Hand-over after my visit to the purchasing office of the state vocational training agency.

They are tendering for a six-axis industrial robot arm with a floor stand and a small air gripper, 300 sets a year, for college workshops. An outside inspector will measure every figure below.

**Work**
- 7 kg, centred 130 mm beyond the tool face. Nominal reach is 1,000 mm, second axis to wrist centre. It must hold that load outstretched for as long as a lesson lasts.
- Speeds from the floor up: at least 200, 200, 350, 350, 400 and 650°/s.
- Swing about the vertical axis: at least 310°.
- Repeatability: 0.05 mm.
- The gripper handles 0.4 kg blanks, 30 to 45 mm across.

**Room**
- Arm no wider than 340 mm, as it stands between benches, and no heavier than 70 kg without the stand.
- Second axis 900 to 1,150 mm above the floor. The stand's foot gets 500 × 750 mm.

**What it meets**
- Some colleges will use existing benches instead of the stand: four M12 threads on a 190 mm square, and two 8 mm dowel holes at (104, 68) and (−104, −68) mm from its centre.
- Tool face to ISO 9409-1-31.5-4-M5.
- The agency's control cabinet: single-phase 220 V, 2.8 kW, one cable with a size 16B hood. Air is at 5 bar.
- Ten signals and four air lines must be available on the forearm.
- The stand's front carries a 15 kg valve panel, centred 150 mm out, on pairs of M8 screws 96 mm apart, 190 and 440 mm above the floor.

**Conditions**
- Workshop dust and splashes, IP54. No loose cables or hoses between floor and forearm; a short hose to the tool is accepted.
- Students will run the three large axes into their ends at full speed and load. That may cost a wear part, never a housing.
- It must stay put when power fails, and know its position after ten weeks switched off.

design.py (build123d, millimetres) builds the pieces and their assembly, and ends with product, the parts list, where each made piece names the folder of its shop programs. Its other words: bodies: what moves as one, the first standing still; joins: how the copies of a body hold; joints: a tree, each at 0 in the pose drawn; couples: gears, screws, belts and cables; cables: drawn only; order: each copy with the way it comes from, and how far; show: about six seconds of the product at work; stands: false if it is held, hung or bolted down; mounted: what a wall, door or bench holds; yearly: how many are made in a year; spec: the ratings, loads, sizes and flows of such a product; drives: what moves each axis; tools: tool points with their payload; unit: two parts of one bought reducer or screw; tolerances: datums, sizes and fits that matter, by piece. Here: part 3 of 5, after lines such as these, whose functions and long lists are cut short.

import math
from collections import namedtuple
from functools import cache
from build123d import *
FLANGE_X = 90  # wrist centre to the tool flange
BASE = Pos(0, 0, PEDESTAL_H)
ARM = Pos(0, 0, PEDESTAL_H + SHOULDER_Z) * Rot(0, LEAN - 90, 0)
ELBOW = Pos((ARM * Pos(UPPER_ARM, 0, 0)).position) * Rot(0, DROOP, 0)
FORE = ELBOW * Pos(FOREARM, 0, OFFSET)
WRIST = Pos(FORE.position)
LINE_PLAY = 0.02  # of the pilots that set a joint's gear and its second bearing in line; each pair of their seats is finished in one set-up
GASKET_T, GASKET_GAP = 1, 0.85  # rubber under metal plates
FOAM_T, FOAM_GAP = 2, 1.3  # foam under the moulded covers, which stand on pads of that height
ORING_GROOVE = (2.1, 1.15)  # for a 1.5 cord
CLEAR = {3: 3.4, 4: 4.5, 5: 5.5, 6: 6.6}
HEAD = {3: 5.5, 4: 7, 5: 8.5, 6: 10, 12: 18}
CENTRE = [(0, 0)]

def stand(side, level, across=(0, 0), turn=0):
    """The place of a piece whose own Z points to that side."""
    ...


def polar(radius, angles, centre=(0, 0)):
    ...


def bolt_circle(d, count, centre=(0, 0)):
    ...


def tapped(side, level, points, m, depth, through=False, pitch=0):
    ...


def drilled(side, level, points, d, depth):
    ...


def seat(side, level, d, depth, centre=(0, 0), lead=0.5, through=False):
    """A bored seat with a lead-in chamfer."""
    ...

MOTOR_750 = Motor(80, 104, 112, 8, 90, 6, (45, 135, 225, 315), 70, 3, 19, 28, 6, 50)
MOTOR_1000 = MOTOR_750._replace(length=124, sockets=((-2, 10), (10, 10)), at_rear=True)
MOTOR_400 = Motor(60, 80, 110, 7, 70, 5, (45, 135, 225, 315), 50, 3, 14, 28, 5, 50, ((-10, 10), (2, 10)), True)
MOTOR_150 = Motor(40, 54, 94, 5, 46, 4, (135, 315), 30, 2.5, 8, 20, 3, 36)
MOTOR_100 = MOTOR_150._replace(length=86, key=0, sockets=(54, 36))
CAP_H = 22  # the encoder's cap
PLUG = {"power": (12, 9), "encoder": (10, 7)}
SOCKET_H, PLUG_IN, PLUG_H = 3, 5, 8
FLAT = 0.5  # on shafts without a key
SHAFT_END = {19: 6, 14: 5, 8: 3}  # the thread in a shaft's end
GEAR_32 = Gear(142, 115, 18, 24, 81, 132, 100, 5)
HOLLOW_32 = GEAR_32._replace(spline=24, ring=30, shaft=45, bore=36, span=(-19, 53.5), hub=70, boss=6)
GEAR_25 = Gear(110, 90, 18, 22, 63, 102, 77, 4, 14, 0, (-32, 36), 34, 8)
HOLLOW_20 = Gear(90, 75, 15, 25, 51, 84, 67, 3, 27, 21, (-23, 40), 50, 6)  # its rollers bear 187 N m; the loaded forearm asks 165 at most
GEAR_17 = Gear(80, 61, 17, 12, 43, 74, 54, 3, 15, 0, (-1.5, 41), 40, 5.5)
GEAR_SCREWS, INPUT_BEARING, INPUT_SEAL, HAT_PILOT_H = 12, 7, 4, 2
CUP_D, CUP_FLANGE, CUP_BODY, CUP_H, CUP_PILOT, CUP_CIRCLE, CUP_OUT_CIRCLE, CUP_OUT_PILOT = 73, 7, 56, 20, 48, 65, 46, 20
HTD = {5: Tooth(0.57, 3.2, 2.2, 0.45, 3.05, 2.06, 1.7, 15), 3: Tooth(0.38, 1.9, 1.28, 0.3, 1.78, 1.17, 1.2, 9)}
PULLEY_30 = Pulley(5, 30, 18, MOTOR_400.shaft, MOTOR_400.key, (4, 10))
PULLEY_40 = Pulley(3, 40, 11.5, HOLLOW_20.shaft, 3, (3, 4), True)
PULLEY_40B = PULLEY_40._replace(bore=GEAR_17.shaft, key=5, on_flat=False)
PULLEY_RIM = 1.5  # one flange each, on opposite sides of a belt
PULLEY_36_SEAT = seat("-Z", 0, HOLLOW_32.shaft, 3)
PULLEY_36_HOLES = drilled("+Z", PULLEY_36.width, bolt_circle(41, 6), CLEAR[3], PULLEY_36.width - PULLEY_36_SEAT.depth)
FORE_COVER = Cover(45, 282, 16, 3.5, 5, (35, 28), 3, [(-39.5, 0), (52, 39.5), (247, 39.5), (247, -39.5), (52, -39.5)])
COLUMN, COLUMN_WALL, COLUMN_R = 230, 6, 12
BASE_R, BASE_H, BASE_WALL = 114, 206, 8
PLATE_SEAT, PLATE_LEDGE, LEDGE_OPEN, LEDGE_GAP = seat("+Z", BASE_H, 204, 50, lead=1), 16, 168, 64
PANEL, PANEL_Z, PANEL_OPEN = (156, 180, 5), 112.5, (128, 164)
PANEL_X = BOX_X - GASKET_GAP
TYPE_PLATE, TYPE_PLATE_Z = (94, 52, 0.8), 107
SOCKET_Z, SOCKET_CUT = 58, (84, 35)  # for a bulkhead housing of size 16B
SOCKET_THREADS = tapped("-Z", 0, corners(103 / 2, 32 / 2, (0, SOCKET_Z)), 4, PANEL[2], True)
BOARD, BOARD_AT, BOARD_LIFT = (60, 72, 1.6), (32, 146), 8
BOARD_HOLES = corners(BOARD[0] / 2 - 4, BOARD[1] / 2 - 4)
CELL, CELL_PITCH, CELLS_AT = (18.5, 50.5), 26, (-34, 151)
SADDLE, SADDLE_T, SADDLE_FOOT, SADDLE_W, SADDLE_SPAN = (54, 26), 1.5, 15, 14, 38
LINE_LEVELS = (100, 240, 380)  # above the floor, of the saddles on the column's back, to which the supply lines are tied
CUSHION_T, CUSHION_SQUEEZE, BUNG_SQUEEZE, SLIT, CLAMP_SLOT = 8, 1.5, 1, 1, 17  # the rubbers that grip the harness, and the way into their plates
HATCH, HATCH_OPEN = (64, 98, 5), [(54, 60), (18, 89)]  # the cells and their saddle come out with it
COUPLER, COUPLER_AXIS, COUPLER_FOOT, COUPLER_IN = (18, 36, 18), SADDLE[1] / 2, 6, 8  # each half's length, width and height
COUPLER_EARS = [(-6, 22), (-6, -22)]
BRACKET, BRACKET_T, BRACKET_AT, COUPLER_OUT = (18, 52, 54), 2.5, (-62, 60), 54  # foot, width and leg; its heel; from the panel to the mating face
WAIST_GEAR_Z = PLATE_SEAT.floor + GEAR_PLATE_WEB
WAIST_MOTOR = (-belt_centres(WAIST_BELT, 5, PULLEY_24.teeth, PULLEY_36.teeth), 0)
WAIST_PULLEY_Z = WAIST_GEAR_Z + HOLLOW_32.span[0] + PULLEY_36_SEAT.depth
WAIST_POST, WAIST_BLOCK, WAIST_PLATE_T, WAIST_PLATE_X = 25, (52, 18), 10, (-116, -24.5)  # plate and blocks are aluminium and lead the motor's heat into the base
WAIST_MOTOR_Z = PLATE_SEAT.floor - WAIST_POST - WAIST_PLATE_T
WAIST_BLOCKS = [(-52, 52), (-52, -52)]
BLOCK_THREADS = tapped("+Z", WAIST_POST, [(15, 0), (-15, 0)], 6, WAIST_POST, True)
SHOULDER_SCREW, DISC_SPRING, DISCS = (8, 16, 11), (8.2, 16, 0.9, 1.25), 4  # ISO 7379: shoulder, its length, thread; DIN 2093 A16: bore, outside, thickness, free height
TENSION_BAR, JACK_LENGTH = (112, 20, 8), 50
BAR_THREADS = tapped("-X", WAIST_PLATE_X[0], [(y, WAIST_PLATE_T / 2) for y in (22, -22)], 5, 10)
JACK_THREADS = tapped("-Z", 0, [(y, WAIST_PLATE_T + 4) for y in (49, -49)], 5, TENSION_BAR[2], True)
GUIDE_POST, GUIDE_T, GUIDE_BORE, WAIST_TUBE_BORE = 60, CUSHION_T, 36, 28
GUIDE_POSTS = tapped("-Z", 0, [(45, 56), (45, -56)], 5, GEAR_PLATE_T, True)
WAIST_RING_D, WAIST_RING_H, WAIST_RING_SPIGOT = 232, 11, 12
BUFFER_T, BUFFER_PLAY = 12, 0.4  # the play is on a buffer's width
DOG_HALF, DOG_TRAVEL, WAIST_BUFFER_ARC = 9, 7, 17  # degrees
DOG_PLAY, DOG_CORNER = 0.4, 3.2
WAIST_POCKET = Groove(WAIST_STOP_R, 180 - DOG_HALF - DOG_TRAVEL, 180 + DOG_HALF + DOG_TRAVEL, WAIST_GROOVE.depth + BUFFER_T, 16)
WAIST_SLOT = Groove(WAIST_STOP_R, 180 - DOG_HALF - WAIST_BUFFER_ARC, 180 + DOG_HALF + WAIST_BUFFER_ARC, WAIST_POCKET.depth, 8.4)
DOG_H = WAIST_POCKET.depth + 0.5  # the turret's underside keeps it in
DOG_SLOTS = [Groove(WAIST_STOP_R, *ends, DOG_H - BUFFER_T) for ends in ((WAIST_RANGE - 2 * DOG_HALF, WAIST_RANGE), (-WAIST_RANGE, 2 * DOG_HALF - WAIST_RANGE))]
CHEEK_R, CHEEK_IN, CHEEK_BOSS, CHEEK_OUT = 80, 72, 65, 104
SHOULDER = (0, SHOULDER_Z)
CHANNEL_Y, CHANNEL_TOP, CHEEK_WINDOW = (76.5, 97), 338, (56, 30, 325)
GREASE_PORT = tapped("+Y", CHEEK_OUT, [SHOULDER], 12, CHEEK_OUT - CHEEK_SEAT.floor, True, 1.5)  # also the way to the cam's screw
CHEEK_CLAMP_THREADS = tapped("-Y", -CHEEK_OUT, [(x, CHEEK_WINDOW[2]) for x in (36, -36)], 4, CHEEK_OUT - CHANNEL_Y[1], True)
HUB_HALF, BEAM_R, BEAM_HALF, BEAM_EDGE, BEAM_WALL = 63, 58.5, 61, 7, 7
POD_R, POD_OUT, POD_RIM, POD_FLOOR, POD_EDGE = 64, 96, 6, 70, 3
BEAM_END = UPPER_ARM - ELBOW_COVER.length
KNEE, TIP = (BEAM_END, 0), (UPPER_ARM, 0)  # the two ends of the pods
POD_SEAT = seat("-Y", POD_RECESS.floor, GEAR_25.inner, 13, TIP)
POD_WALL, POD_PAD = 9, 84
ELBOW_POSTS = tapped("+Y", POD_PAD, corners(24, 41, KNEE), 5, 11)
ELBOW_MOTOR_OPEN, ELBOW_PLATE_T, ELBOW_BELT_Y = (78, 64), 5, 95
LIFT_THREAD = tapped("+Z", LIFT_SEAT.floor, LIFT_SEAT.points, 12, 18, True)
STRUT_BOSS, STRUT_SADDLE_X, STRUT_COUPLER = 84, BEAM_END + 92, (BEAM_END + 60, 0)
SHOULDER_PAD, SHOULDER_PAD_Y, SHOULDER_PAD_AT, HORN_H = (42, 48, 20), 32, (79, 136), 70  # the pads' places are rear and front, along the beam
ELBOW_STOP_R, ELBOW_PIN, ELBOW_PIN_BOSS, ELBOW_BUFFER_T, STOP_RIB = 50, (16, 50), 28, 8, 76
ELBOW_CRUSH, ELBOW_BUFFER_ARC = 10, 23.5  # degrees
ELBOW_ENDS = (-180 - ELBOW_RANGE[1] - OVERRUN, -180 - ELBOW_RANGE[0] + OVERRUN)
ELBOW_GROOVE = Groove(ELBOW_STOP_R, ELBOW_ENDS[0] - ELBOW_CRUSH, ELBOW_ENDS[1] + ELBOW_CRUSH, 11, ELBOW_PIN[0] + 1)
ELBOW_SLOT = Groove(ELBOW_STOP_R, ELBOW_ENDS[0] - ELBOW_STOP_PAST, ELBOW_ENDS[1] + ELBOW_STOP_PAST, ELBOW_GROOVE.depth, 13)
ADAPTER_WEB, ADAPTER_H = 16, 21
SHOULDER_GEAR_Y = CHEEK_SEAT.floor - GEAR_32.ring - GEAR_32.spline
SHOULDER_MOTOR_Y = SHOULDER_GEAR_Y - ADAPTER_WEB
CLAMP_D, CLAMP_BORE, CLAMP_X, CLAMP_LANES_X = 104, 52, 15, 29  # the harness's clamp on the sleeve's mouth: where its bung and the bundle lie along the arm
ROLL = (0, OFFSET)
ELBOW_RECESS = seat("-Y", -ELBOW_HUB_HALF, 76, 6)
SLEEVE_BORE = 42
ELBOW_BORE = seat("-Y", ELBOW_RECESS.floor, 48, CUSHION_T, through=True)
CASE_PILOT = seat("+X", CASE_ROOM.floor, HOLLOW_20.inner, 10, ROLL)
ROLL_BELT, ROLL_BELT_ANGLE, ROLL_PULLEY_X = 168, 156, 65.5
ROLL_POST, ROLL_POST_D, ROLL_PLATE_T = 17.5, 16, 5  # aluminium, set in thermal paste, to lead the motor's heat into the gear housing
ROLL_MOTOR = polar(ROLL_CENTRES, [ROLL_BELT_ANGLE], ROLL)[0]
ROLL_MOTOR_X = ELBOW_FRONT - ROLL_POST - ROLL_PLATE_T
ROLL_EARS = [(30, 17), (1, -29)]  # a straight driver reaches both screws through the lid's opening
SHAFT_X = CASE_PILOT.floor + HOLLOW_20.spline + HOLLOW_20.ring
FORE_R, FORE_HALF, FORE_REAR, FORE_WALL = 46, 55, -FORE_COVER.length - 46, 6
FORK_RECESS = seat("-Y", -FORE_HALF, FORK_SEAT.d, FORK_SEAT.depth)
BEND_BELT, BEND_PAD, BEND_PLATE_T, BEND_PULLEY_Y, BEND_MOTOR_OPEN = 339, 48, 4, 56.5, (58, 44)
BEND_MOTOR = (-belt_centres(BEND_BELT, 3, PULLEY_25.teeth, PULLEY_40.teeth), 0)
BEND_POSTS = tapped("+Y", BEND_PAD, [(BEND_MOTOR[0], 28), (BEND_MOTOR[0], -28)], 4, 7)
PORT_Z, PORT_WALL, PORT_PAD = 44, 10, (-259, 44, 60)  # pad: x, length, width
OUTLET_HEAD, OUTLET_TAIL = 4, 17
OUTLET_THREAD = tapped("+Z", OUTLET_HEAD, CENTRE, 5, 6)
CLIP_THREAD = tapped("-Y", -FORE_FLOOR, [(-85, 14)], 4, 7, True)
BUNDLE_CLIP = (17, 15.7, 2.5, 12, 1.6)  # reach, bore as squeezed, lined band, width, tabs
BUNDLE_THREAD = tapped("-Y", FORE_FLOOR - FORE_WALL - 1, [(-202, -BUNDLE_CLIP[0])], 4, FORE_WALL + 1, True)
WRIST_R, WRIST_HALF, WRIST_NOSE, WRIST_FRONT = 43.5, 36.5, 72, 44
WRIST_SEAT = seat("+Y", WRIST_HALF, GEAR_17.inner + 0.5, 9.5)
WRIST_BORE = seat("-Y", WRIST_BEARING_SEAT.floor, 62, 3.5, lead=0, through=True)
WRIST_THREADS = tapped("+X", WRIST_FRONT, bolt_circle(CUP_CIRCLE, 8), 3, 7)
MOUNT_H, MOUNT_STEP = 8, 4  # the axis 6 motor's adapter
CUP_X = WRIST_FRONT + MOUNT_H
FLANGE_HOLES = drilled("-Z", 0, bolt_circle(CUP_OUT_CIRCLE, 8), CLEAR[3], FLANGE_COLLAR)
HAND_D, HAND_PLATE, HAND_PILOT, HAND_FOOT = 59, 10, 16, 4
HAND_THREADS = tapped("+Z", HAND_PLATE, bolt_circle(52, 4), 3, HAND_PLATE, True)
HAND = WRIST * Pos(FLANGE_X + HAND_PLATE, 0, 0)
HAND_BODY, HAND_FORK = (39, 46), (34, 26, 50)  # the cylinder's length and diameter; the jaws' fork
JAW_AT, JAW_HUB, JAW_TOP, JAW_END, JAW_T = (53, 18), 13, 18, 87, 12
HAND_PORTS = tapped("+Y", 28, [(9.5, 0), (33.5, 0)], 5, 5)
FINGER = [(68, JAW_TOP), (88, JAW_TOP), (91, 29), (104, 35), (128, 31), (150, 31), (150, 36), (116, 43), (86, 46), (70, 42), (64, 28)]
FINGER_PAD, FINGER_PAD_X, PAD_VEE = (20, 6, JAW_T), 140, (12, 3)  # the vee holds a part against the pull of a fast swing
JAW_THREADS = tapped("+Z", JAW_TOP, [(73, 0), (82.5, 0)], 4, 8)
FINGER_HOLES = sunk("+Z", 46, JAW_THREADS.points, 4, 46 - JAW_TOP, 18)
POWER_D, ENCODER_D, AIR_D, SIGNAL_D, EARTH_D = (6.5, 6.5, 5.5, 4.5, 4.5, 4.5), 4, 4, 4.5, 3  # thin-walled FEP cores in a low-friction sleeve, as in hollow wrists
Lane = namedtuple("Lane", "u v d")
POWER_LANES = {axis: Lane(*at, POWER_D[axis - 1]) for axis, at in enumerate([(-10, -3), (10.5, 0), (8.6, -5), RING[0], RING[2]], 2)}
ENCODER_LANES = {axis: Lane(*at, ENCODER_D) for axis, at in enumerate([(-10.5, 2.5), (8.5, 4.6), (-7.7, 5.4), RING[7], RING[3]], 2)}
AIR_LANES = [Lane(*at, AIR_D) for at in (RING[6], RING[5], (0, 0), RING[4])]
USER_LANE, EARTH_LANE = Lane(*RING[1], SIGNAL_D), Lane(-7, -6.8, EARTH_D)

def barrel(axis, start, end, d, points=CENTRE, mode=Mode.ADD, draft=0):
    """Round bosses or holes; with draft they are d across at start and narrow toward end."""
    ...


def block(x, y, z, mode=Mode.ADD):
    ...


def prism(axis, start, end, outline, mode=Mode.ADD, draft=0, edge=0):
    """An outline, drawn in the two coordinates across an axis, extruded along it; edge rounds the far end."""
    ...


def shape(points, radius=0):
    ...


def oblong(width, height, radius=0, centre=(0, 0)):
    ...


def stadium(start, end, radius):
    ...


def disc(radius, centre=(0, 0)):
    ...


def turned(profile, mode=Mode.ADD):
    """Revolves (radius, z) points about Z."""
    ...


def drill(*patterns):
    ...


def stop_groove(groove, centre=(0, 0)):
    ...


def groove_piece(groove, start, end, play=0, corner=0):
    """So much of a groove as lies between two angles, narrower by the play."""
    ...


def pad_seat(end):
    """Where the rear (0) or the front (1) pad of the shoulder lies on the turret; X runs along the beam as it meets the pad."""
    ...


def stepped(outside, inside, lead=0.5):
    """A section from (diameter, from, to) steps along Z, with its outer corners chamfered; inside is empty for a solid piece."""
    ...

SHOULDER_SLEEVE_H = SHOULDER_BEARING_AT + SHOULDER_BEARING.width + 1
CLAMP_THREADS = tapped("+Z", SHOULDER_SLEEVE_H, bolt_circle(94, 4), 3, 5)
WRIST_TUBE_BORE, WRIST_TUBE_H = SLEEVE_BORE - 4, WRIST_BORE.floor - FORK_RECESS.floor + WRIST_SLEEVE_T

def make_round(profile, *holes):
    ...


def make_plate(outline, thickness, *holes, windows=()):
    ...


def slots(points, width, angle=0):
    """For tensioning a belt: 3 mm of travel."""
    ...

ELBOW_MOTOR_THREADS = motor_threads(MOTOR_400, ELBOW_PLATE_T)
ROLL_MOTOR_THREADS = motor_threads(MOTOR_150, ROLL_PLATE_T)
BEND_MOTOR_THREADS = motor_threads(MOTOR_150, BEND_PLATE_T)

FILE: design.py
BAR_HOLES = drilled("-Z", 0, BAR_THREADS.points, CLEAR[5], TENSION_BAR[2])


def make_tension_bar():
    return make_plate(oblong(*TENSION_BAR[:2], 3, (0, TENSION_BAR[1] / 2)), TENSION_BAR[2], BAR_HOLES, JACK_THREADS)


def make_waist_standoff():
    return make_plate(oblong(*WAIST_BLOCK), WAIST_POST, BLOCK_THREADS)


def make_elbow_motor_plate():
    with BuildSketch() as outline:
        Rectangle(68, 96)
        Circle(54, mode=Mode.INTERSECT)
    posts = [(x - BEAM_END, z) for x, z in ELBOW_POSTS.points]
    return make_plate(outline.sketch, ELBOW_PLATE_T, ELBOW_MOTOR_THREADS, windows=[disc(MOTOR_400.pilot / 2 + 0.2), *slots(posts, CLEAR[5])])


def make_roll_motor_plate():
    with BuildSketch() as outline:
        RectangleRounded(41, 41, 3)
        for u, v in ROLL_EARS:
            add(Rot(0, 0, math.degrees(math.atan2(v, u))) * stadium(0, math.hypot(u, v), ROLL_POST_D / 2))
    return make_plate(outline.sketch, ROLL_PLATE_T, ROLL_MOTOR_THREADS, windows=[disc(MOTOR_150.pilot / 2 + 0.2), *slots(ROLL_EARS, CLEAR[4], ROLL_BELT_ANGLE)])


def make_bend_motor_plate():
    posts = [(0, z) for _, z in BEND_POSTS.points]
    return make_plate(oblong(44, 70, 6), BEND_PLATE_T, BEND_MOTOR_THREADS, windows=[disc(MOTOR_150.pilot / 2 + 0.2), *slots(posts, CLEAR[4])])


GUIDE_HOLES = drilled("+Z", GUIDE_T, GUIDE_POSTS.points, CLEAR[5], GUIDE_T)


def make_harness_plate():
    """Open to the rear, so that it comes off the harness when the belt is changed."""
    outline = shape([(-21, 28), (-21, -28), (42, -68), (55, -62), (55, 62), (42, 68)], 6)
    return make_plate(outline, GUIDE_T, GUIDE_HOLES, windows=[disc(GUIDE_BORE / 2), oblong(GUIDE_BORE, CLAMP_SLOT, 0, (-GUIDE_BORE / 2, 0))])


CHEEK_CLAMP_HOLES = drilled("+Z", CUSHION_T, [(x, 0) for x, _ in CHEEK_CLAMP_THREADS.points], CLEAR[4], CUSHION_T)
CLAMP_HOLES = drilled("+Z", CUSHION_T, CLAMP_THREADS.points, CLEAR[3], CUSHION_T)


def make_cheek_clamp():
    outline = shape([(44, 8), (22, 23), (-22, 23), (-44, 8), (-44, -8), (-22, -21), (22, -21), (44, -8)], 5)
    return make_plate(outline, CUSHION_T, CHEEK_CLAMP_HOLES, windows=[disc(GUIDE_BORE / 2), oblong(CLAMP_SLOT, GUIDE_BORE, 0, (0, -GUIDE_BORE / 2))])


def make_shoulder_clamp():
    return make_plate(disc(CLAMP_D / 2), CUSHION_T, CLAMP_HOLES, windows=[disc(CLAMP_BORE / 2, (CLAMP_X, 0)), oblong(CLAMP_D, CLAMP_SLOT, 0, (-CLAMP_D / 2, 0))])


def make_saddle():
    half, height, t = SADDLE[0] / 2, SADDLE[1], SADDLE_T
    with BuildSketch() as section:
        Polygon((0, height), (half, height), (half, 0), (half + t + SADDLE_FOOT, 0), (half + t + SADDLE_FOOT, t), (half + t, t), (half + t, height + t), (0, height + t), align=None)
        for corner, radius in (((half, height), t), ((half + t, t), t), ((half, 0), 2 * t), ((half + t, height + t), 2 * t)):
            fillet(section.vertices().sort_by_distance(corner)[0], radius)
        mirror(about=Plane.YZ)
    with BuildPart() as saddle:
        prism("Y", -SADDLE_W / 2, SADDLE_W / 2, section.sketch)
        barrel("Z", 0, t, CLEAR[4], [(SADDLE_SPAN, 0), (-SADDLE_SPAN, 0)], Mode.SUBTRACT)
    return saddle.part


def make_saddle_rubber(*windows):
    return make_plate(oblong(SADDLE[0], SADDLE[1] + CUSHION_SQUEEZE, 3), CUSHION_T, windows=windows)


def lanes_to(axis):
    """The lines that are still in the harness on its way to that axis's motor."""
    return [lanes[k] for lanes in (POWER_LANES, ENCODER_LANES) for k in lanes if k >= axis] + [USER_LANE, *AIR_LANES] + [EARTH_LANE] * (axis == 2)


def bundle_window(lines, slit, reach=1.5):
    """The outline of lines that lie together, and a slit along Y by which the rubber opens round them. Its seat or saddle squeezes it onto them."""
    with BuildSketch(mode=Mode.PRIVATE) as swollen:
        for u, v, d in lines:
            add(disc(d / 2 + reach, (u, v)))
    with BuildSketch() as window:
        add(Face(swollen.face().outer_wire().offset_2d(-reach)))
        add(oblong(SLIT, abs(slit), 0, (0, slit / 2)))
    return window.sketch


def make_elbow_cushion():
    return make_saddle_rubber(bundle_window(lanes_to(4), -SADDLE[1]))


def make_bung(bore, window):
    return make_plate(disc((bore + BUNG_SQUEEZE) / 2), CUSHION_T, windows=[window])


def make_grommet():
    return make_bung(GUIDE_BORE, bundle_window(lanes_to(2), -GUIDE_BORE))


def make_shoulder_bung():
    """The bundle goes on up the arm; the two leads of axis 2 lie each over its plug."""
    with BuildSketch() as window:
        add(Pos(0, CLAMP_LANES_X - CLAMP_X) * bundle_window(lanes_to(3), CLAMP_BORE))
        for (x, y), d in zip(MOTOR_1000.sockets, (POWER_D[1], ENCODER_D)):
            add(disc(d / 2, (-y, x - CLAMP_X)))
            add(oblong(CLAMP_BORE / 2, SLIT, 0, (-y - CLAMP_BORE / 4, x - CLAMP_X)))
    return make_bung(CLAMP_BORE, window.sketch)


def make_elbow_bung():
    return make_bung(SLEEVE_BORE, bundle_window(lanes_to(4), -SLEEVE_BORE))


WRIST_LEADS = [Lane(WRIST_FRONT - MOUNT_STEP - MOTOR_100.length + at, 0, d) for at, d in zip(MOTOR_100.sockets, (POWER_D[5], ENCODER_D))]  # each over its plug


def make_wrist_bung():
    with BuildSketch() as window:
        for u, v, d in WRIST_LEADS:
            add(disc(d / 2, (u, v)))
            add(oblong(WRIST_TUBE_BORE / 2, SLIT, 0, (u + math.copysign(WRIST_TUBE_BORE / 4, u), v)))
    return make_bung(WRIST_TUBE_BORE, window.sketch)


def make_waist_buffer():
    return make_plate(groove_piece(WAIST_SLOT, WAIST_SLOT.start - 10, 180 - DOG_HALF, BUFFER_PLAY), BUFFER_T)


def make_elbow_buffer():
    return make_plate(groove_piece(ELBOW_SLOT, ELBOW_SLOT.end - ELBOW_BUFFER_ARC, ELBOW_SLOT.end + 10, BUFFER_PLAY), ELBOW_BUFFER_T)


def make_shoulder_pad():
    return make_plate(oblong(*SHOULDER_PAD[:2], 3), SHOULDER_PAD[2])


def dog_outline():
    return groove_piece(WAIST_POCKET, 180 - DOG_HALF, 180 + DOG_HALF, DOG_PLAY, DOG_CORNER)


def make_stop_dog():
    """The pin enters one of two slots and meets the web between them, half a millimetre past the range."""
    with BuildPart() as dog:
        extrude(dog_outline(), DOG_H, dir=(0, 0, 1))
        for slot in DOG_SLOTS:
            prism("Z", DOG_H, DOG_H - slot.depth, stop_groove(slot), Mode.SUBTRACT)
    return dog.part


def make_cell_holder():
    return make_saddle_rubber(*[disc(CELL[0] / 2 - 0.25, (s * CELL_PITCH / 2, 0)) for s in (1, -1)])


def make_type_plate():
    """Rolled to the base's barrel; it starts at the origin along X and curls up."""
    length, height, t = TYPE_PLATE
    with BuildPart() as plate:
        with BuildSketch(Plane.YZ):
            Rectangle(height, t, align=Align.MIN)
        revolve(axis=Axis((0, 0, BASE_R + t), (0, -1, 0)), revolution_arc=math.degrees(length / (BASE_R + t / 2)))
    return plate.part


def make_battery_board():
    return make_plate(oblong(*BOARD[:2], 2), BOARD[2], drilled("+Z", 0, BOARD_HOLES, 3.2, 0))


def finger_outline():
    with BuildSketch() as outline:
        Polygon(*FINGER, align=None)
        fillet([v for v in outline.vertices() if v.Y > JAW_TOP and v.X < FINGER_PAD_X], 10)
    return outline.sketch


def make_finger():
    with BuildPart() as finger:
        prism("Y", -JAW_T / 2, JAW_T / 2, finger_outline())
        drill(FINGER_HOLES)
    return finger.part


def make_finger_pad():
    half, height, (vee, depth) = FINGER_PAD[0] / 2, FINGER_PAD[1], PAD_VEE
    return make_plate(shape([(-half, 0), (half, 0), (half, height), (vee / 2, height), (0, height - depth), (-vee / 2, height), (-half, height)]), FINGER_PAD[2])


# ================================================================ bought parts
def hexagon(across_flats):
    return shape(polar(across_flats / math.sqrt(3), range(0, 360, 60)))


@cache
def make_screw(standard, d, length):
    r, tip = d / 2, min(0.12 * d, 0.6)
    head = {"ISO4762": [(HEAD[d] / 2, 0), (HEAD[d] / 2, 0.9 * d), (0.45 * HEAD[d], d), (0, d)],
            "ISO7380": [(0.95 * d, 0), (0.95 * d, 0.08 * d), (0.86 * d, 0.22 * d), (0.39 * d, 0.55 * d), (0, 0.55 * d)], "ISO4026": [(0, 0)]}[standard]
    key, depth = {"ISO4762": (0.8 * d, 0.55 * d), "ISO7380": (0.62 * d, 0.33 * d), "ISO4026": (0.5 * d, 0.39 * d)}[standard]
    with BuildPart() as screw:
        turned([(0, -length), (r - tip, -length), (r, tip - length), (r, 0), *head])
        prism("Z", head[-1][1], head[-1][1] - depth, hexagon(key), Mode.SUBTRACT)
    return screw.part


@cache
def make_dowel(d, length):
    r, tip = d / 2, 0.1 * d
    return make_round([(0, 0), (r - tip, 0), (r, tip), (r, length - tip), (r - tip, length), (0, length)])


WASHERS = {4: (4.3, 9, 0.8), 8: (8.4, 16, 1.6), 12: (13, 24, 2.5)}  # ISO 7089: bore, outside, thickness


def make_washer(m):
    bore, outside, t = WASHERS[m]
    return make_round([(bore / 2, 0), (outside / 2, 0), (outside / 2, t), (bore / 2, t)])


SPRING_H = SHOULDER_SCREW[1] - WAIST_PLATE_T - WASHERS[8][2]


def make_plate_spring():
    """A stack of discs in series, as fitted."""
    bore, outside, t, _ = DISC_SPRING
    height = SPRING_H / DISCS
    with BuildPart() as stack:
        for k in range(DISCS):
            low, high = (outside / 2, bore / 2)[::(-1) ** k]
            land, z = math.copysign(0.3, high - low), k * height
            turned([(low, z), (low + land, z), (high, z + height - t), (high, z + height), (high - land, z + height), (low, z + t)])
    return stack.part


def make_shoulder_screw():
    """Its origin is where the shoulder ends."""
    d, length, thread = SHOULDER_SCREW
    with BuildPart() as screw:
        turned(stepped([(BLOCK_THREADS.d, -thread, 0), (d, 0, length), (13, length, length + 5.5)], []))
        prism("Z", length + 5.5, length + 2.2, hexagon(4), Mode.SUBTRACT)
    return screw.part


def make_jack_nut():
    return make_plate(hexagon(8), 2.7, windows=[disc(JACK_THREADS.d / 2)])


STANDOFFS = {3: (5.5, BOARD_LIFT, 3, 6), 4: (7, 30, 6, 8), 5: (8, GUIDE_POST, 8, 10)}  # across flats, length, stud, thread


@cache
def make_standoff(m):
    flats, length, stud, thread = STANDOFFS[m]
    with BuildPart() as post:
        extrude(hexagon(flats), length)
        barrel("Z", 0, -stud, m)
        barrel("Z", length, length - thread, m, mode=Mode.SUBTRACT)
    return post.part


def race(ring):
    """The radius and the vee at which a bearing's rings meet."""
    r, w = (ring.bore + ring.outer) / 4, ring.width
    return [(r, 0), (r, 0.3 * w), (r + (ring.outer - ring.bore) / 10, w / 2), (r, 0.7 * w), (r, w)]


def make_inner_ring(ring):
    r, w = ring.bore / 2, ring.width
    return make_round([(r, 0.5), (r + 0.5, 0), *((x - 0.03, z) for x, z in race(ring)), (r + 0.5, w), (r, w - 0.5)])


def make_outer_ring(ring):
    r, w = ring.outer / 2, ring.width
    return make_round([(r - 0.5, 0), (r, 0.5), (r, w - 0.5), (r - 0.5, w), *((x + 0.03, z) for x, z in race(ring)[::-1])])


def make_lip_seal(ring):
    r, rim, w = ring.bore / 2, ring.outer / 2, ring.width
    return make_round([(rim - 0.4, 0), (rim, 0.4), (rim, w), (r + 1, w), (r - 0.2, 0.4 * w), (r + 1.4, 0.2 * w), (r + 2.2, w - 1.3), (rim - 1.3, w - 1.3), (rim - 1.3, 0)])


ORINGS = {"spline": (87, 1.5), "hat": (116, 1.5), "cup": (54, 1.5), "pilot": (MOTOR_750.pilot, 1.5), "small": (MOTOR_100.pilot, 1.5)}  # each lies inside its ring of screws


def make_oring(name):
    bore, cord = ORINGS[name]
    with BuildPart() as ring:
        Torus((bore + cord) / 2, cord / 2)
    return ring.part


def oring_groove(name, z, inward):
    r, (width, depth) = sum(ORINGS[name]) / 2, ORING_GROOVE
    turned([(r - width / 2, z), (r + width / 2, z), (r + width / 2, z + inward * depth), (r - width / 2, z + inward * depth)], Mode.SUBTRACT)


def rotor_steps(motor):
    """Code disc, brake disc, rear journal, magnets and front journal: (diameter, from, to) from the rear."""
    s, rear, d = motor.square, -motor.length, motor.shaft
    return [(0.6 * motor.cap, rear + 6, rear + 8), (d / 2, rear + 8, rear + CAP_H + 3), (0.65 * s, rear + CAP_H + 3, rear + CAP_H + 7), (d, rear + CAP_H + 7, rear + CAP_H + 22),
            (0.5 * s, rear + CAP_H + 22, -12), (d, -12, motor.shaft_h)]


def socket_place(motor, kind):
    at = dict(zip(PLUG, motor.sockets))[kind]
    return stand("-Z", -motor.length - SOCKET_H, at) if motor.at_rear else stand("+X", motor.square / 2 + SOCKET_H, (0, at - motor.length))


def plug_outline(kind, tight=0):
    """One corner is cut off as the key."""
    u, v = PLUG[kind][1] / 2 + tight, PLUG[kind][0] / 2 + tight
    return shape([(u - 2, v), (-u, v), (-u, -v), (u, -v), (u, v - 2)])


@cache
def make_motor(motor):
    """The case of a servo motor with its stator, brake coil and encoder."""
    rear = -motor.length
    with BuildSketch() as flange:
        Rectangle(motor.square, motor.square)
        Circle(motor.corner / 2, mode=Mode.INTERSECT)
    with BuildSketch() as body:
        Rectangle(motor.square, motor.square)
        Rectangle(*[motor.circle - HEAD[motor.m] - 1] * 2, rotation=45, mode=Mode.INTERSECT)
    with BuildPart() as case:
        extrude(flange.sketch, -motor.flange)
        extrude(body.sketch, rear + CAP_H)
        turned([(0, rear), (motor.cap / 2 - 3, rear), (motor.cap / 2, rear + 3), (motor.cap / 2, rear + CAP_H), (0, rear + CAP_H)])
        barrel("Z", 0, motor.pilot_h, motor.pilot - 0.02)
        barrel("Z", 0, -motor.flange, CLEAR[motor.m], polar(motor.circle / 2, motor.angles), Mode.SUBTRACT)
        for d, start, end in rotor_steps(motor):
            barrel("Z", start - 0.05, end + 0.05, d + (0.06 if d <= motor.shaft else 1), mode=Mode.SUBTRACT)
        for kind, (along, across) in PLUG.items():
            mouth = Plane(socket_place(motor, kind))
            extrude(mouth * oblong(across + 3, along + 3, 1), SOCKET_H, dir=-mouth.z_dir)
            extrude(mouth * plug_outline(kind), PLUG_IN, dir=-mouth.z_dir, mode=Mode.SUBTRACT)
    return case.part


def key_top(shaft, key):
    """From a shaft's axis to the top of its DIN 6885 key, or to its flat."""
    return shaft / 2 + (key / 2 - 0.5 if key else -FLAT)


def keyway_top(shaft, key):
    return key_top(shaft, key) + 0.3


def shaft_drive(d, key, start, end, side=1):
    """A key on that side of a shaft, or a flat toward +X."""
    if key:
        prism("X", side * (d - key) / 2, side * key_top(d, key), Pos(0, (start + end) / 2) * Rot(0, 0, 90) * stadium(-(abs(end - start) - key) / 2, (abs(end - start) - key) / 2, key / 2))
    else:
        block((key_top(d, key), d), (-d, d), (start, end), Mode.SUBTRACT)


def shaft_thread(motor):
    return tapped("+Z", motor.shaft_h, CENTRE, SHAFT_END[motor.shaft], 2.5 * SHAFT_END[motor.shaft])


@cache
def make_rotor(motor):
    with BuildPart() as rotor:
        turned(stepped(rotor_steps(motor), [], 0.3))
        shaft_drive(motor.shaft, motor.key, 9 if motor.key > 3 else 5, motor.shaft_h - (1 if motor.key else 0))
        barrel("Z", motor.shaft_h, shaft_thread(motor).floor, shaft_thread(motor).d, mode=Mode.SUBTRACT)
    return rotor.part


@cache
def make_plug(kind):
    with BuildPart() as plug:
        extrude(plug_outline(kind, 0.02), PLUG_IN, dir=(0, 0, -1))
        prism("Z", 0, PLUG_H, oblong(PLUG[kind][1] + 2, PLUG[kind][0] + 2, 1.5), edge=1)
    return plug.part


def gear_race(gear):
    """The crossed rollers' vee between a unit's two rings."""
    middle, size = gear.spline + gear.ring * 0.42, (gear.outer - gear.inner) / 7
    return [(gear.inner / 2, middle - size), (gear.inner / 2 + size, middle), (gear.inner / 2, middle + size)]


def gear_brim(gear):
    return gear.ring / 6


def gear_cover(gear):
    """Where the cam's room begins."""
    return INPUT_SEAL + INPUT_BEARING - gear.boss if gear.shaft else gear_brim(gear)


def cam_steps(gear, shaft, start, end):
    near, far = gear_cover(gear) + 1.5, gear.spline - 1
    return [(shaft, start, near), (gear.flex - 1.66, near, far), (shaft, far, end)]


def input_steps(gear):
    """A sealed unit's shaft, with the inner ring of a bearing on each side of the cam: (diameter, from, to). The balls are."""
    near, far, ring = gear_cover(gear), gear.spline + gear.ring - INPUT_SEAL - INPUT_BEARING, gear.shaft + 8
    steps = [(gear.shaft, gear.span[0], near - INPUT_BEARING), (ring, near - INPUT_BEARING, near), *cam_steps(gear, gear.shaft, near, far),
             (ring, far, far + INPUT_BEARING), (gear.shaft, far + INPUT_BEARING, gear.span[1])]
    return [step for step in steps if step[2] > step[1]]


def input_room(gear):
    for d, start, end in sorted(input_steps(gear))[:-1]:  # all but the cam
        more = 0.6 if d == gear.shaft else 0.05
        barrel("Z", start - more, end + more, d + 0.06, mode=Mode.SUBTRACT)


def spline_threads(gear):
    return tapped("-Z", 0, bolt_circle(gear.spline_circle, GEAR_SCREWS), gear.m, 2 * gear.m + 1)


def make_circular_spline(gear):
    """The rigid toothed ring with the output bearing's inner ring and, on a sealed unit, the hub of an input bearing."""
    r, top = gear.flex / 2 + 0.1, gear.spline + gear.ring - gear_brim(gear) - 0.3
    outside = [(x - LINE_PLAY / 2, z) for x, z in [(gear.inner / 2, 0), *gear_race(gear), (gear.inner / 2, top)]]
    with BuildPart() as spline:
        turned([*outside, (r + 1.5, top), (r + 1.5, gear.spline), (r, gear.spline), (r, 0)])
        barrel("Z", 0, spline_threads(gear).depth, gear.m, spline_threads(gear).points, Mode.SUBTRACT)
        if gear.shaft:
            turned(stepped([(gear.hub - LINE_PLAY, -gear.boss, 0), (gear.flex + 2, 0, gear_cover(gear))], []))
            input_room(gear)
        else:
            oring_groove("spline", 0, 1)
    return spline.part


def make_flexspline(gear, pilot=0):
    """The flexible hat with the output bearing's outer ring and, on a sealed unit, the hub of an input bearing."""
    r, t, top, lip = gear.flex / 2, gear_brim(gear), gear.spline + gear.ring, gear_cover(gear) + 1
    rim = (gear.outer - LINE_PLAY) / 2
    inside = [(x + 0.04, z) for x, z in [(gear.inner / 2, top - t), *gear_race(gear)[::-1], (gear.inner / 2, gear.spline)]]
    with BuildPart() as hat:
        turned([(rim, gear.spline), (rim, top), (r - 0.8, top), (r - 0.8, lip), (r, lip), (r, top - t), *inside])
        barrel("Z", gear.spline, top, CLEAR[gear.m], bolt_circle(gear.hat_circle, GEAR_SCREWS), Mode.SUBTRACT)
        if gear.shaft:
            turned(stepped([(gear.flex - 6, top - INPUT_SEAL - INPUT_BEARING, top - t), (gear.flex + 2, top - t, top)], []))
            input_room(gear)
        else:
            oring_groove("hat", top, -1)
        if pilot:
            turned(stepped([(pilot - LINE_PLAY, top - 1, top + HAT_PILOT_H)], [(pilot - 8, top - 1, top + HAT_PILOT_H)], 0.3))
    return hat.part


def input_shaft(gear):
    turned(stepped(input_steps(gear), [(gear.bore, *gear.span)] if gear.bore else [], 0.3))


WAIST_SHAFT_THREADS = tapped("-Z", HOLLOW_32.span[0], PULLEY_36_HOLES.points, 3, 11)


def make_waist_wave_generator():
    with BuildPart() as wave:
        input_shaft(HOLLOW_32)
        barrel("Z", WAIST_SHAFT_THREADS.level, WAIST_SHAFT_THREADS.floor, 3, WAIST_SHAFT_THREADS.points, Mode.SUBTRACT)
    return wave.part


SHOULDER_CAM_END, FLANGE_CAM_END = GEAR_32.spline + 2, 10.5  # a screw draws each of these two cams against the end of its motor's shaft


def make_shoulder_wave_generator():
    tip = MOTOR_1000.shaft_h - ADAPTER_WEB
    with BuildPart() as wave:
        turned(stepped(cam_steps(GEAR_32, 36, -6, SHOULDER_CAM_END), [(CLEAR[SHAFT_END[MOTOR_1000.shaft]], -6, SHOULDER_CAM_END)], 0.3))
        barrel("Z", -6, tip, MOTOR_1000.shaft + 0.02, mode=Mode.SUBTRACT)
        block((0, keyway_top(MOTOR_1000.shaft, MOTOR_1000.key)), (-MOTOR_1000.key / 2, MOTOR_1000.key / 2), (-6, tip), Mode.SUBTRACT)
    return wave.part


def make_elbow_wave_generator():
    end = GEAR_25.span[0]
    with BuildPart() as wave:
        input_shaft(GEAR_25)
        shaft_drive(GEAR_25.shaft, PULLEY_30.key, end + 1, end + PULLEY_30.width)
    return wave.part


def make_roll_wave_generator():
    end = HOLLOW_20.span[0]
    with BuildPart() as wave:
        input_shaft(HOLLOW_20)
        shaft_drive(HOLLOW_20.shaft, 0, end, end + PULLEY_40.width)
        shaft_drive(HOLLOW_20.shaft, PULLEY_40.key, end + 0.5, end + PULLEY_40.width - 1, -1)
    return wave.part


def make_bend_wave_generator():
    end = GEAR_17.span[1]
    with BuildPart() as wave:
        input_shaft(GEAR_17)
        shaft_drive(GEAR_17.shaft, PULLEY_40B.key, end - PULLEY_40B.width + 1, end - 0.5)
    return wave.part


CUP_RACE = [(25.4, 11), (25.4, 13), (26.8, 14.5), (25.4, 16), (25.4, CUP_H - 1)]
CUP_THREADS = tapped("+Z", CUP_H, FLANGE_HOLES.points, 3, 7)


def make_flange_spline():
    with BuildPart() as housing:
        turned([(21.9, -2), (CUP_PILOT / 2 - 0.01, -2), (CUP_PILOT / 2 - 0.01, 0), (CUP_D / 2, 0), (CUP_D / 2, CUP_FLANGE), (CUP_BODY / 2 - 0.01, CUP_FLANGE), (CUP_BODY / 2 - 0.01, CUP_H - 1),
                *((r + 0.06, z) for r, z in CUP_RACE[:0:-1]), (25.46, 10.7), (21.9, 10.7)])
        barrel("Z", 0, CUP_FLANGE, CLEAR[3], WRIST_THREADS.points, Mode.SUBTRACT)
        oring_groove("cup", 0, 1)
    return housing.part


def make_flange_flexspline():
    with BuildPart() as cup:
        turned([(4, 11), (21.2, 11), (21.2, 0), (21.8, 0), (21.8, 11), *CUP_RACE[:-1], (CUP_RACE[-1][0], CUP_H), (CUP_OUT_PILOT / 2, CUP_H), (CUP_OUT_PILOT / 2, CUP_H - 3), (4, CUP_H - 3)])
        oring_groove("small", CUP_H, -1)
        barrel("Z", CUP_H, CUP_THREADS.floor, 3, CUP_THREADS.points, Mode.SUBTRACT)
    return cup.part


def make_flange_wave_generator():
    d, tip = MOTOR_100.shaft, MOTOR_100.shaft_h - MOUNT_STEP - MOUNT_H
    with BuildPart() as wave:
        turned(stepped([(14, -4, 0.5), (42.34, 0.5, 7), (14, 7, FLANGE_CAM_END)], [(d + 0.02, -4, tip), (CLEAR[SHAFT_END[d]], tip, FLANGE_CAM_END)], 0.3))
        block((key_top(d, 0) + 0.01, d / 2 + 1), (-3, 3), (-3.5, tip))
    return wave.part


def tip_radius(pulley):
    return pulley.teeth * pulley.pitch / (2 * math.pi) - HTD[pulley.pitch].pitch_line


def set_screw_thread(pulley):
    mouth = tip_radius(pulley) - HTD[pulley.pitch].depth
    return tapped("+X", mouth, [(0, (pulley.width + PULLEY_RIM) / 2)], pulley.set_screw[0], mouth - pulley.bore / 2, True)


@cache
def make_pulley(pulley):
    tooth, tip = HTD[pulley.pitch], tip_radius(pulley)
    with BuildSketch() as rim:
        Circle(tip)
        with PolarLocations(tip - tooth.depth + tooth.groove, pulley.teeth):
            SlotOverall(2 * tooth.groove, tooth.groove, mode=Mode.SUBTRACT)
        offset(amount=-tooth.tip_round)
        offset(amount=tooth.tip_round)
    with BuildPart() as wheel:
        extrude(rim.sketch, pulley.width)
        barrel("Z", 0, PULLEY_RIM, math.ceil(2 * tip + 4))
        drill(seat("+Z", pulley.width, pulley.bore, pulley.width, lead=0.3, through=True))
        if pulley.key:
            block((0, keyway_top(pulley.bore, pulley.key) * (-1 if pulley.on_flat else 1)), (-pulley.key / 2, pulley.key / 2), (0, pulley.width), Mode.SUBTRACT)
        if pulley.set_screw:
            barrel("X", 0, tip + 1, pulley.set_screw[0], set_screw_thread(pulley).points, Mode.SUBTRACT)
        else:
            drill(PULLEY_36_SEAT, PULLEY_36_HOLES)
    return wheel.part


def make_belt(driver, driven, centres):
    """Round a pulley at the origin and one at x = centres; its teeth are drawn on the free runs only"""
    _, groove, depth, _, tooth, height, back, width = HTD[driver.pitch]
    a, b = tip_radius(driver), tip_radius(driven)
    lean = math.degrees(math.acos((a - b) / centres))
    with BuildSketch() as loop:
        for more, mode in ((back, Mode.ADD), (0, Mode.SUBTRACT)):
            near, far = polar(a + more, (lean, 180, -lean)), polar(b + more, (-lean, 0, lean), (centres, 0))
            with BuildLine():
                ThreePointArc(*near)
                Line(near[2], far[0])
                ThreePointArc(*far)
                Line(far[2], near[0])
            make_face(mode=mode)
        start, run = Vector(near[0]), Vector(far[2]) - Vector(near[0])
        clear = [math.sqrt(2 * r * depth) + groove for r in (a, b)]
        for k in range(int((run.length - sum(clear)) / driver.pitch) + 1):
            at = start + run.normalized() * (clear[0] + k * driver.pitch)
            with Locations((at.X, at.Y - height + tooth / 2), (at.X, height - tooth / 2 - at.Y)):
                Circle(tooth / 2)
    with BuildPart() as belt:
        extrude(loop.sketch, width)
    return belt.part


def make_base_socket():
    with BuildPart() as socket:
        extrude(oblong(113, 43, 4), 4)
        extrude(oblong(88, 39, 5), 32)
        extrude(oblong(SOCKET_CUT[0] - 2, SOCKET_CUT[1] - 2, 3), -6)
        barrel("Z", 0, 4, CLEAR[4], [(y, z - SOCKET_Z) for y, z in SOCKET_THREADS.points], Mode.SUBTRACT)
    return socket.part


def make_base_plug():
    """The arm cable's angled hood, with the bosses of its two latches."""
    with BuildPart() as hood:
        prism("Z", 22, 112, oblong(94, 46, 6), edge=5)
        prism("Y", 0, 62, oblong(88, 80, 8, (0, 70)), edge=5)
        barrel("Y", -26, 26, 7, [(30, 27), (-30, 27)])
        prism("Z", 22, 32, oblong(88, 39, 5), Mode.SUBTRACT)
    return hood.part


def coupler_nose(tight=0):
    """One corner is cut off as the key."""
    u, v = COUPLER[1] / 2 - 1.5 + tight, COUPLER[2] / 2 - 1.5 + tight
    return Pos(0, COUPLER_AXIS) * shape([(u - 3, v), (-u, v), (-u, -v), (u, -v), (u, v - 3)], 1.5)


@cache
def make_coupler_socket():
    with BuildPart() as socket:
        prism("X", 0, -COUPLER[0], oblong(*COUPLER[1:], 3, (0, COUPLER_AXIS)), edge=0.5)
        for x, y in COUPLER_EARS:
            prism("Z", 0, COUPLER_FOOT, oblong(8, 10, 2, (x, y - math.copysign(1, y))))
        barrel("Z", 0, COUPLER_FOOT, CLEAR[3], COUPLER_EARS, Mode.SUBTRACT)
        prism("X", 0, -COUPLER_IN, coupler_nose(), Mode.SUBTRACT)
    return socket.part


@cache
def make_coupler_plug():
    with BuildPart() as plug:
        prism("X", 0, COUPLER[0], oblong(*COUPLER[1:], 3, (0, COUPLER_AXIS)), edge=0.5)
        prism("X", 0, -COUPLER_IN, coupler_nose(0.02), edge=0.5)
    return plug.part


@cache
def make_air_inlet():
    with BuildPart() as union:
        extrude(hexagon(12), 5)
        turned(stepped([(8.5, -14, -5), (10, -5, 16)], []))
        barrel("Z", -14, 16, 4, mode=Mode.SUBTRACT)
    return union.part


@cache
def make_air_outlet():
    with BuildPart() as union:
        extrude(hexagon(12), OUTLET_HEAD)
        turned(stepped([(8.5, -OUTLET_TAIL, -PORT_WALL), (10, -PORT_WALL, 0)], []))
        barrel("Z", -OUTLET_TAIL, 0, 4, mode=Mode.SUBTRACT)
        barrel("Z", OUTLET_HEAD, OUTLET_THREAD.floor, OUTLET_THREAD.d, mode=Mode.SUBTRACT)
    return union.part


@cache
def make_user_socket():
    with BuildPart() as socket:
        extrude(hexagon(15), 2.5)
        turned(stepped([(12, -PORT_WALL, 3), (14, 3, 10)], []))
    return socket.part


@cache
def make_air_elbow():
    with BuildPart() as elbow:
        extrude(hexagon(8), 3)
        turned(stepped([(5, -4, 0), (7.6, 0, 12)], []))
        barrel("X", 0, 12, 7, [(0, 7.5)])
        barrel("X", 0, 12, 4, [(0, 7.5)], Mode.SUBTRACT)
        barrel("Z", -4, 7.5, 2.5, mode=Mode.SUBTRACT)
    return elbow.part


@cache
def make_air_union():
    with BuildPart() as union:
        extrude(hexagon(8), 5)
        turned(stepped([(5, -4, 0), (7.6, 0, 14)], []))
        barrel("Z", -4, 14, 2.5, mode=Mode.SUBTRACT)
        barrel("Z", 3, 14, 4, mode=Mode.SUBTRACT)
    return union.part


@cache
def make_air_blank():
    with BuildPart() as blank:
        extrude(hexagon(8), 4)
        barrel("Z", 0, -4, 5)
    return blank.part


def make_grease_plug():
    with BuildPart() as plug:
        turned(stepped([(GREASE_PORT.d, -GREASE_PORT.depth, 0), (17, 0, 3)], []))
        prism("Z", 3, -4, hexagon(6), Mode.SUBTRACT)
    return plug.part


def make_lifting_plug():
    with BuildPart() as plug:
        turned(stepped([(LIFT_THREAD.d, -10, 0), (20, 0, 2)], []))
        prism("Z", 2, -4, hexagon(6), Mode.SUBTRACT)
    return plug.part


def make_lock_washer():
    return make_round([(2.15, 0), (4, 0), (4, 0.5), (2.15, 0.5)])


def make_cell():
    return make_round(stepped([(CELL[0], -CELL[1] / 2, CELL[1] / 2)], [], 1))

def make_earth_lug():
    with BuildPart() as lug:
        barrel("Z", 0, 0.8, 8.5)
        block((0, 8), (-2, 2), (0, 0.8))
        block((7, 15), (-2, 2), (0, 4))
        barrel("Z", 0, 0.8, 4.3, mode=Mode.SUBTRACT)
    return lug.part


CLIP_LOOP = (CLIP_THREAD.points[0][1], ENCODER_D, 1.2)  # reach, bore, strap
CLIP_LEADS = (POWER_D[5] + ENCODER_D) / 4  # each side of the loop's middle


def make_cable_clip():
    """Its loop is drawn down flat on the two leads."""
    reach, bore, strap = CLIP_LOOP
    middle = Pos(-reach, bore / 2 + strap + 0.2)
    with BuildPart() as clip:
        block((-5, 5), (-reach, 5), (0, strap))
        prism("X", -5, 5, middle * stadium(-CLIP_LEADS, CLIP_LEADS, bore / 2 + strap))
        prism("X", -5, 5, middle * stadium(-CLIP_LEADS, CLIP_LEADS, bore / 2), Mode.SUBTRACT)
        barrel("Z", 0, strap, 4.3, mode=Mode.SUBTRACT)
    return clip.part


def make_bundle_clip():
    reach, bore, band, width, tabs = BUNDLE_CLIP
    middle = [(reach, BUNDLE_THREAD.level - STANDOFFS[4][1])]
    with BuildPart() as clip:
        block((-width / 2, width / 2), (-5, reach), (0, tabs))
        barrel("X", -width / 2, width / 2, bore + 2 * band, middle)
        barrel("X", -width / 2, width / 2, bore, middle, Mode.SUBTRACT)
        barrel("Z", 0, tabs, 4.3, mode=Mode.SUBTRACT)
    return clip.part


HOSE_CLIPS, HOSE_PITCH, HOSE_LIFT = [(-160, 0), (-105, 0)], 5, 4  # on the left forearm cover
COVER_CROWN = FORE_HALF + FOAM_GAP + FORE_COVER.height


def make_hose_clip():
    with BuildPart() as clip:
        extrude(oblong(20, 20, 3), 1.5)
        prism("X", -5, 5, oblong(2 * HOSE_PITCH + 2, HOSE_LIFT + 1, 0.5, (0, HOSE_LIFT / 2 + 1)))
        barrel("X", -5, 5, AIR_D, [(s * HOSE_PITCH / 2, HOSE_LIFT) for s in (1, -1)], Mode.SUBTRACT)
    return clip.part


PISTON_D, PISTON_X, RACK_HALF = 40, (15, 22), JAW_AT[1] - JAW_HUB - 0.1
CYLINDER_X, AIR_WAY = (7, 35), 2.5


def make_gripper_body():
    length, d = HAND_BODY
    reach, width, height = HAND_FORK
    with BuildPart() as body:
        barrel("X", 0, HAND_FOOT, HAND_D)
        barrel("X", 0, -2, HAND_PILOT - 0.02)
        barrel("X", HAND_FOOT, length, d)
        prism("X", HAND_FOOT, length, oblong(16, 10, 1, (HAND_PORTS.level - 8, 0)))  # the ports' rail
        prism("Y", -width / 2, width / 2, oblong(reach, height, 6, (length + reach / 2 - 10, 0)))
        block((length, length + reach), (-JAW_T / 2 - 0.05, JAW_T / 2 + 0.05), (-height, height), Mode.SUBTRACT)
        barrel("X", *CYLINDER_X, PISTON_D + 0.06, mode=Mode.SUBTRACT)
        barrel("X", PISTON_X[1], length, 8.06, mode=Mode.SUBTRACT)
        barrel("Y", -width / 2, width / 2, 6.06, [JAW_AT, (JAW_AT[0], -JAW_AT[1])], Mode.SUBTRACT)
        barrel("X", 0, HAND_FOOT, CLEAR[3], HAND_THREADS.points, Mode.SUBTRACT)
        barrel("Y", HAND_PORTS.level, HAND_PORTS.floor, 5, HAND_PORTS.points, Mode.SUBTRACT)
        barrel("Y", HAND_PORTS.floor, 0, AIR_WAY, HAND_PORTS.points, Mode.SUBTRACT)  # to each end of the cylinder
    return body.part


def make_gripper_piston():
    with BuildPart() as piston:
        barrel("X", *PISTON_X, PISTON_D)
        barrel("X", PISTON_X[1], JAW_AT[0], 8)
        block((JAW_AT[0] - 10.5, JAW_AT[0] + 4), (-5, 5), (-RACK_HALF, RACK_HALF))
    return piston.part


def make_gripper_jaw():
    with BuildPart() as jaw:
        barrel("Y", -JAW_T / 2, JAW_T / 2, 2 * JAW_HUB, [JAW_AT])
        barrel("Y", -HAND_FORK[1] / 2, HAND_FORK[1] / 2, 6, [JAW_AT])
        block((JAW_AT[0], JAW_END), (-JAW_T / 2, JAW_T / 2), (JAW_THREADS.floor - 1, JAW_TOP))
        barrel("Z", JAW_TOP, JAW_THREADS.floor, 4, JAW_THREADS.points, Mode.SUBTRACT)
    return jaw.part


# ================================================================ where the units stand
GEAR_PLATE_AT = BASE * Pos(0, 0, PLATE_SEAT.floor)
WAIST_RING_AT = BASE * Pos(0, 0, BASE_H)
WAIST_GEAR_AT = BASE * Pos(0, 0, WAIST_GEAR_Z)
WAIST_PULLEY_AT = BASE * stand("-Z", WAIST_PULLEY_Z)
WAIST_PLATE_AT = BASE * Pos(0, 0, WAIST_MOTOR_Z)
TENSION_BAR_AT = WAIST_PLATE_AT * stand("+X", WAIST_PLATE_X[0] - TENSION_BAR[2])
GUIDE_AT = BASE * Pos(0, 0, PLATE_SEAT.floor - GUIDE_POST - GUIDE_T)
PANEL_AT = BASE * stand("+X", PANEL_X - PANEL[2])
BOARD_PLACE = PANEL_AT * Pos(*BOARD_AT, PANEL[2] + BOARD_LIFT)
HATCH_AT = PANEL_AT * Pos(0, 0, -GASKET_GAP - HATCH[2])
BRACKET_PLACE = PANEL_AT * Pos(*BRACKET_AT, PANEL[2])
COUPLERS_AT = [BRACKET_PLACE * stand("+X", BRACKET_T, (0, COUPLER_OUT), 90), ARM * stand("-Y", -POD_FLOOR, STRUT_COUPLER)]
CHEEK_CLAMP_AT = BASE * stand("-Y", -CHEEK_OUT, (0, CHEEK_WINDOW[2]))
GROMMETS_AT = [GUIDE_AT, CHEEK_CLAMP_AT * Rot(0, 0, 180)]
ADAPTER_AT = ARM * stand("+Y", SHOULDER_MOTOR_Y)
SHOULDER_GEAR_AT = ARM * stand("+Y", SHOULDER_GEAR_Y)
SHOULDER_SLEEVE_AT = ARM * stand("-Y", -HUB_HALF)
CLAMP_AT = SHOULDER_SLEEVE_AT * Pos(0, 0, SHOULDER_SLEEVE_H)
CLAMP_Y = -HUB_HALF - SHOULDER_SLEEVE_H
SHOULDER_BUNG_AT = ARM * stand("+Y", CLAMP_Y - CUSHION_T, (CLAMP_X, 0), -90)
ELBOW_GEAR_AT = ARM * stand("-Y", POD_SEAT.floor, TIP)
ELBOW_SLEEVE_AT = ELBOW * stand("-Y", ELBOW_RECESS.floor)
ROLL_GEAR_AT = ELBOW * stand("+X", CASE_PILOT.floor, ROLL)
SHAFT_AT = ELBOW * stand("+X", SHAFT_X, ROLL)
BEND_GEAR_AT = FORE * stand("+Y", WRIST_SEAT.floor)
WRIST_SLEEVE_AT = FORE * stand("+Y", FORK_RECESS.floor)
MOUNT_AT = WRIST * stand("+X", WRIST_FRONT)
CUP_AT = WRIST * stand("+X", CUP_X)
NOSE_AT = CUP_AT * Pos(0, 0, CUP_FLANGE)
FLANGE_AT = CUP_AT * Pos(0, 0, CUP_H)
HAND_PLATE_AT = WRIST * stand("+X", FLANGE_X)
JAWS = [HAND, HAND * Rot(180, 0, 0)]
MOTORS = {  # in the order of the axes
    "Waist": (MOTOR_750, BASE * stand("+Z", WAIST_MOTOR_Z, WAIST_MOTOR, 180), "base"),
    "Shoulder": (MOTOR_1000, ARM * stand("+Y", SHOULDER_MOTOR_Y), "upper arm"),
    "Elbow": (MOTOR_400, ARM * stand("+Y", POD_PAD, KNEE, 180), "upper arm"),
    "Roll": (MOTOR_150, ELBOW * stand("+X", ROLL_MOTOR_X, ROLL_MOTOR), "elbow"),
    "Bend": (MOTOR_150, FORE * stand("+Y", BEND_PAD, BEND_MOTOR, 180), "forearm"),
    "Flange": (MOTOR_100, WRIST * stand("+X", WRIST_FRONT - MOUNT_STEP, turn=180), "wrist")}
MOTOR_AT = {name: place for name, (_, place, _) in MOTORS.items()}
PULLEY_24_AT = MOTOR_AT["Waist"] * Pos(0, 0, WAIST_PLATE_T + 1)
PULLEY_24B_AT, PULLEY_30_AT = ARM * stand("+Y", ELBOW_BELT_Y - 2, KNEE, 180), ARM * stand("-Y", ELBOW_BELT_Y + 17, TIP)
PULLEY_25_AT = [MOTOR_AT["Roll"] * Pos(0, 0, 5), FORE * stand("-Y", BEND_PULLEY_Y + 12.2, BEND_MOTOR, 180)]
PULLEY_40_AT = [ELBOW * stand("-X", ROLL_PULLEY_X, ROLL), FORE * stand("+Y", BEND_PULLEY_Y)]
SADDLES_AT = [ARM * stand("-Y", -POD_FLOOR, (STRUT_SADDLE_X, 0), -90), HATCH_AT * stand("+Z", HATCH[2], CELLS_AT, 90), *[stand("-X", -COLUMN / 2, (0, z)) for z in LINE_LEVELS]]
UNDER_SADDLE = stand("+Y", -CUSHION_T / 2, (0, SADDLE[1] / 2))
CUSHION_AT = SADDLES_AT[0] * UNDER_SADDLE * Rot(0, 0, 180)
ELBOW_BUNG_AT = ELBOW * stand("+Y", ELBOW_BORE.level, turn=120)
BUNDLE_CLIP_AT = FORE * BUNDLE_THREAD.at(STANDOFFS[4][1])[0]
WRIST_TUBE_AT = WRIST * stand("-Y", WRIST_BORE.floor)
POCKET_FLOOR = WAIST_RING_AT * Pos(0, 0, WAIST_RING_H - WAIST_POCKET.depth)
WAIST_BUFFERS = [POCKET_FLOOR, POCKET_FLOOR * stand("-Z", BUFFER_T)]
GROOVE_FLOOR = ARM * stand("-Y", -BEAM_HALF - ELBOW_GROOVE.depth + ELBOW_BUFFER_T, TIP)
ELBOW_BUFFERS = [GROOVE_FLOOR, GROOVE_FLOOR * Rot(0, 0, sum(ELBOW_ENDS)) * stand("-Z", ELBOW_BUFFER_T)]
SHOULDER_PADS = [BASE * pad_seat(end) for end in (0, 1)]
WAIST_BLOCKS_AT = [GEAR_PLATE_AT * Pos(x, y, -WAIST_POST) for x, y in WAIST_BLOCKS]
SHOULDER_COVERS = [BASE * stand("+Y", CHEEK_OUT, SHOULDER, 90), BASE * stand("-Y", -CHEEK_OUT, SHOULDER, -90)]
ELBOW_COVERS = [ARM * stand("+Y", POD_OUT, KNEE), ARM * stand("-Y", -POD_OUT, KNEE)]
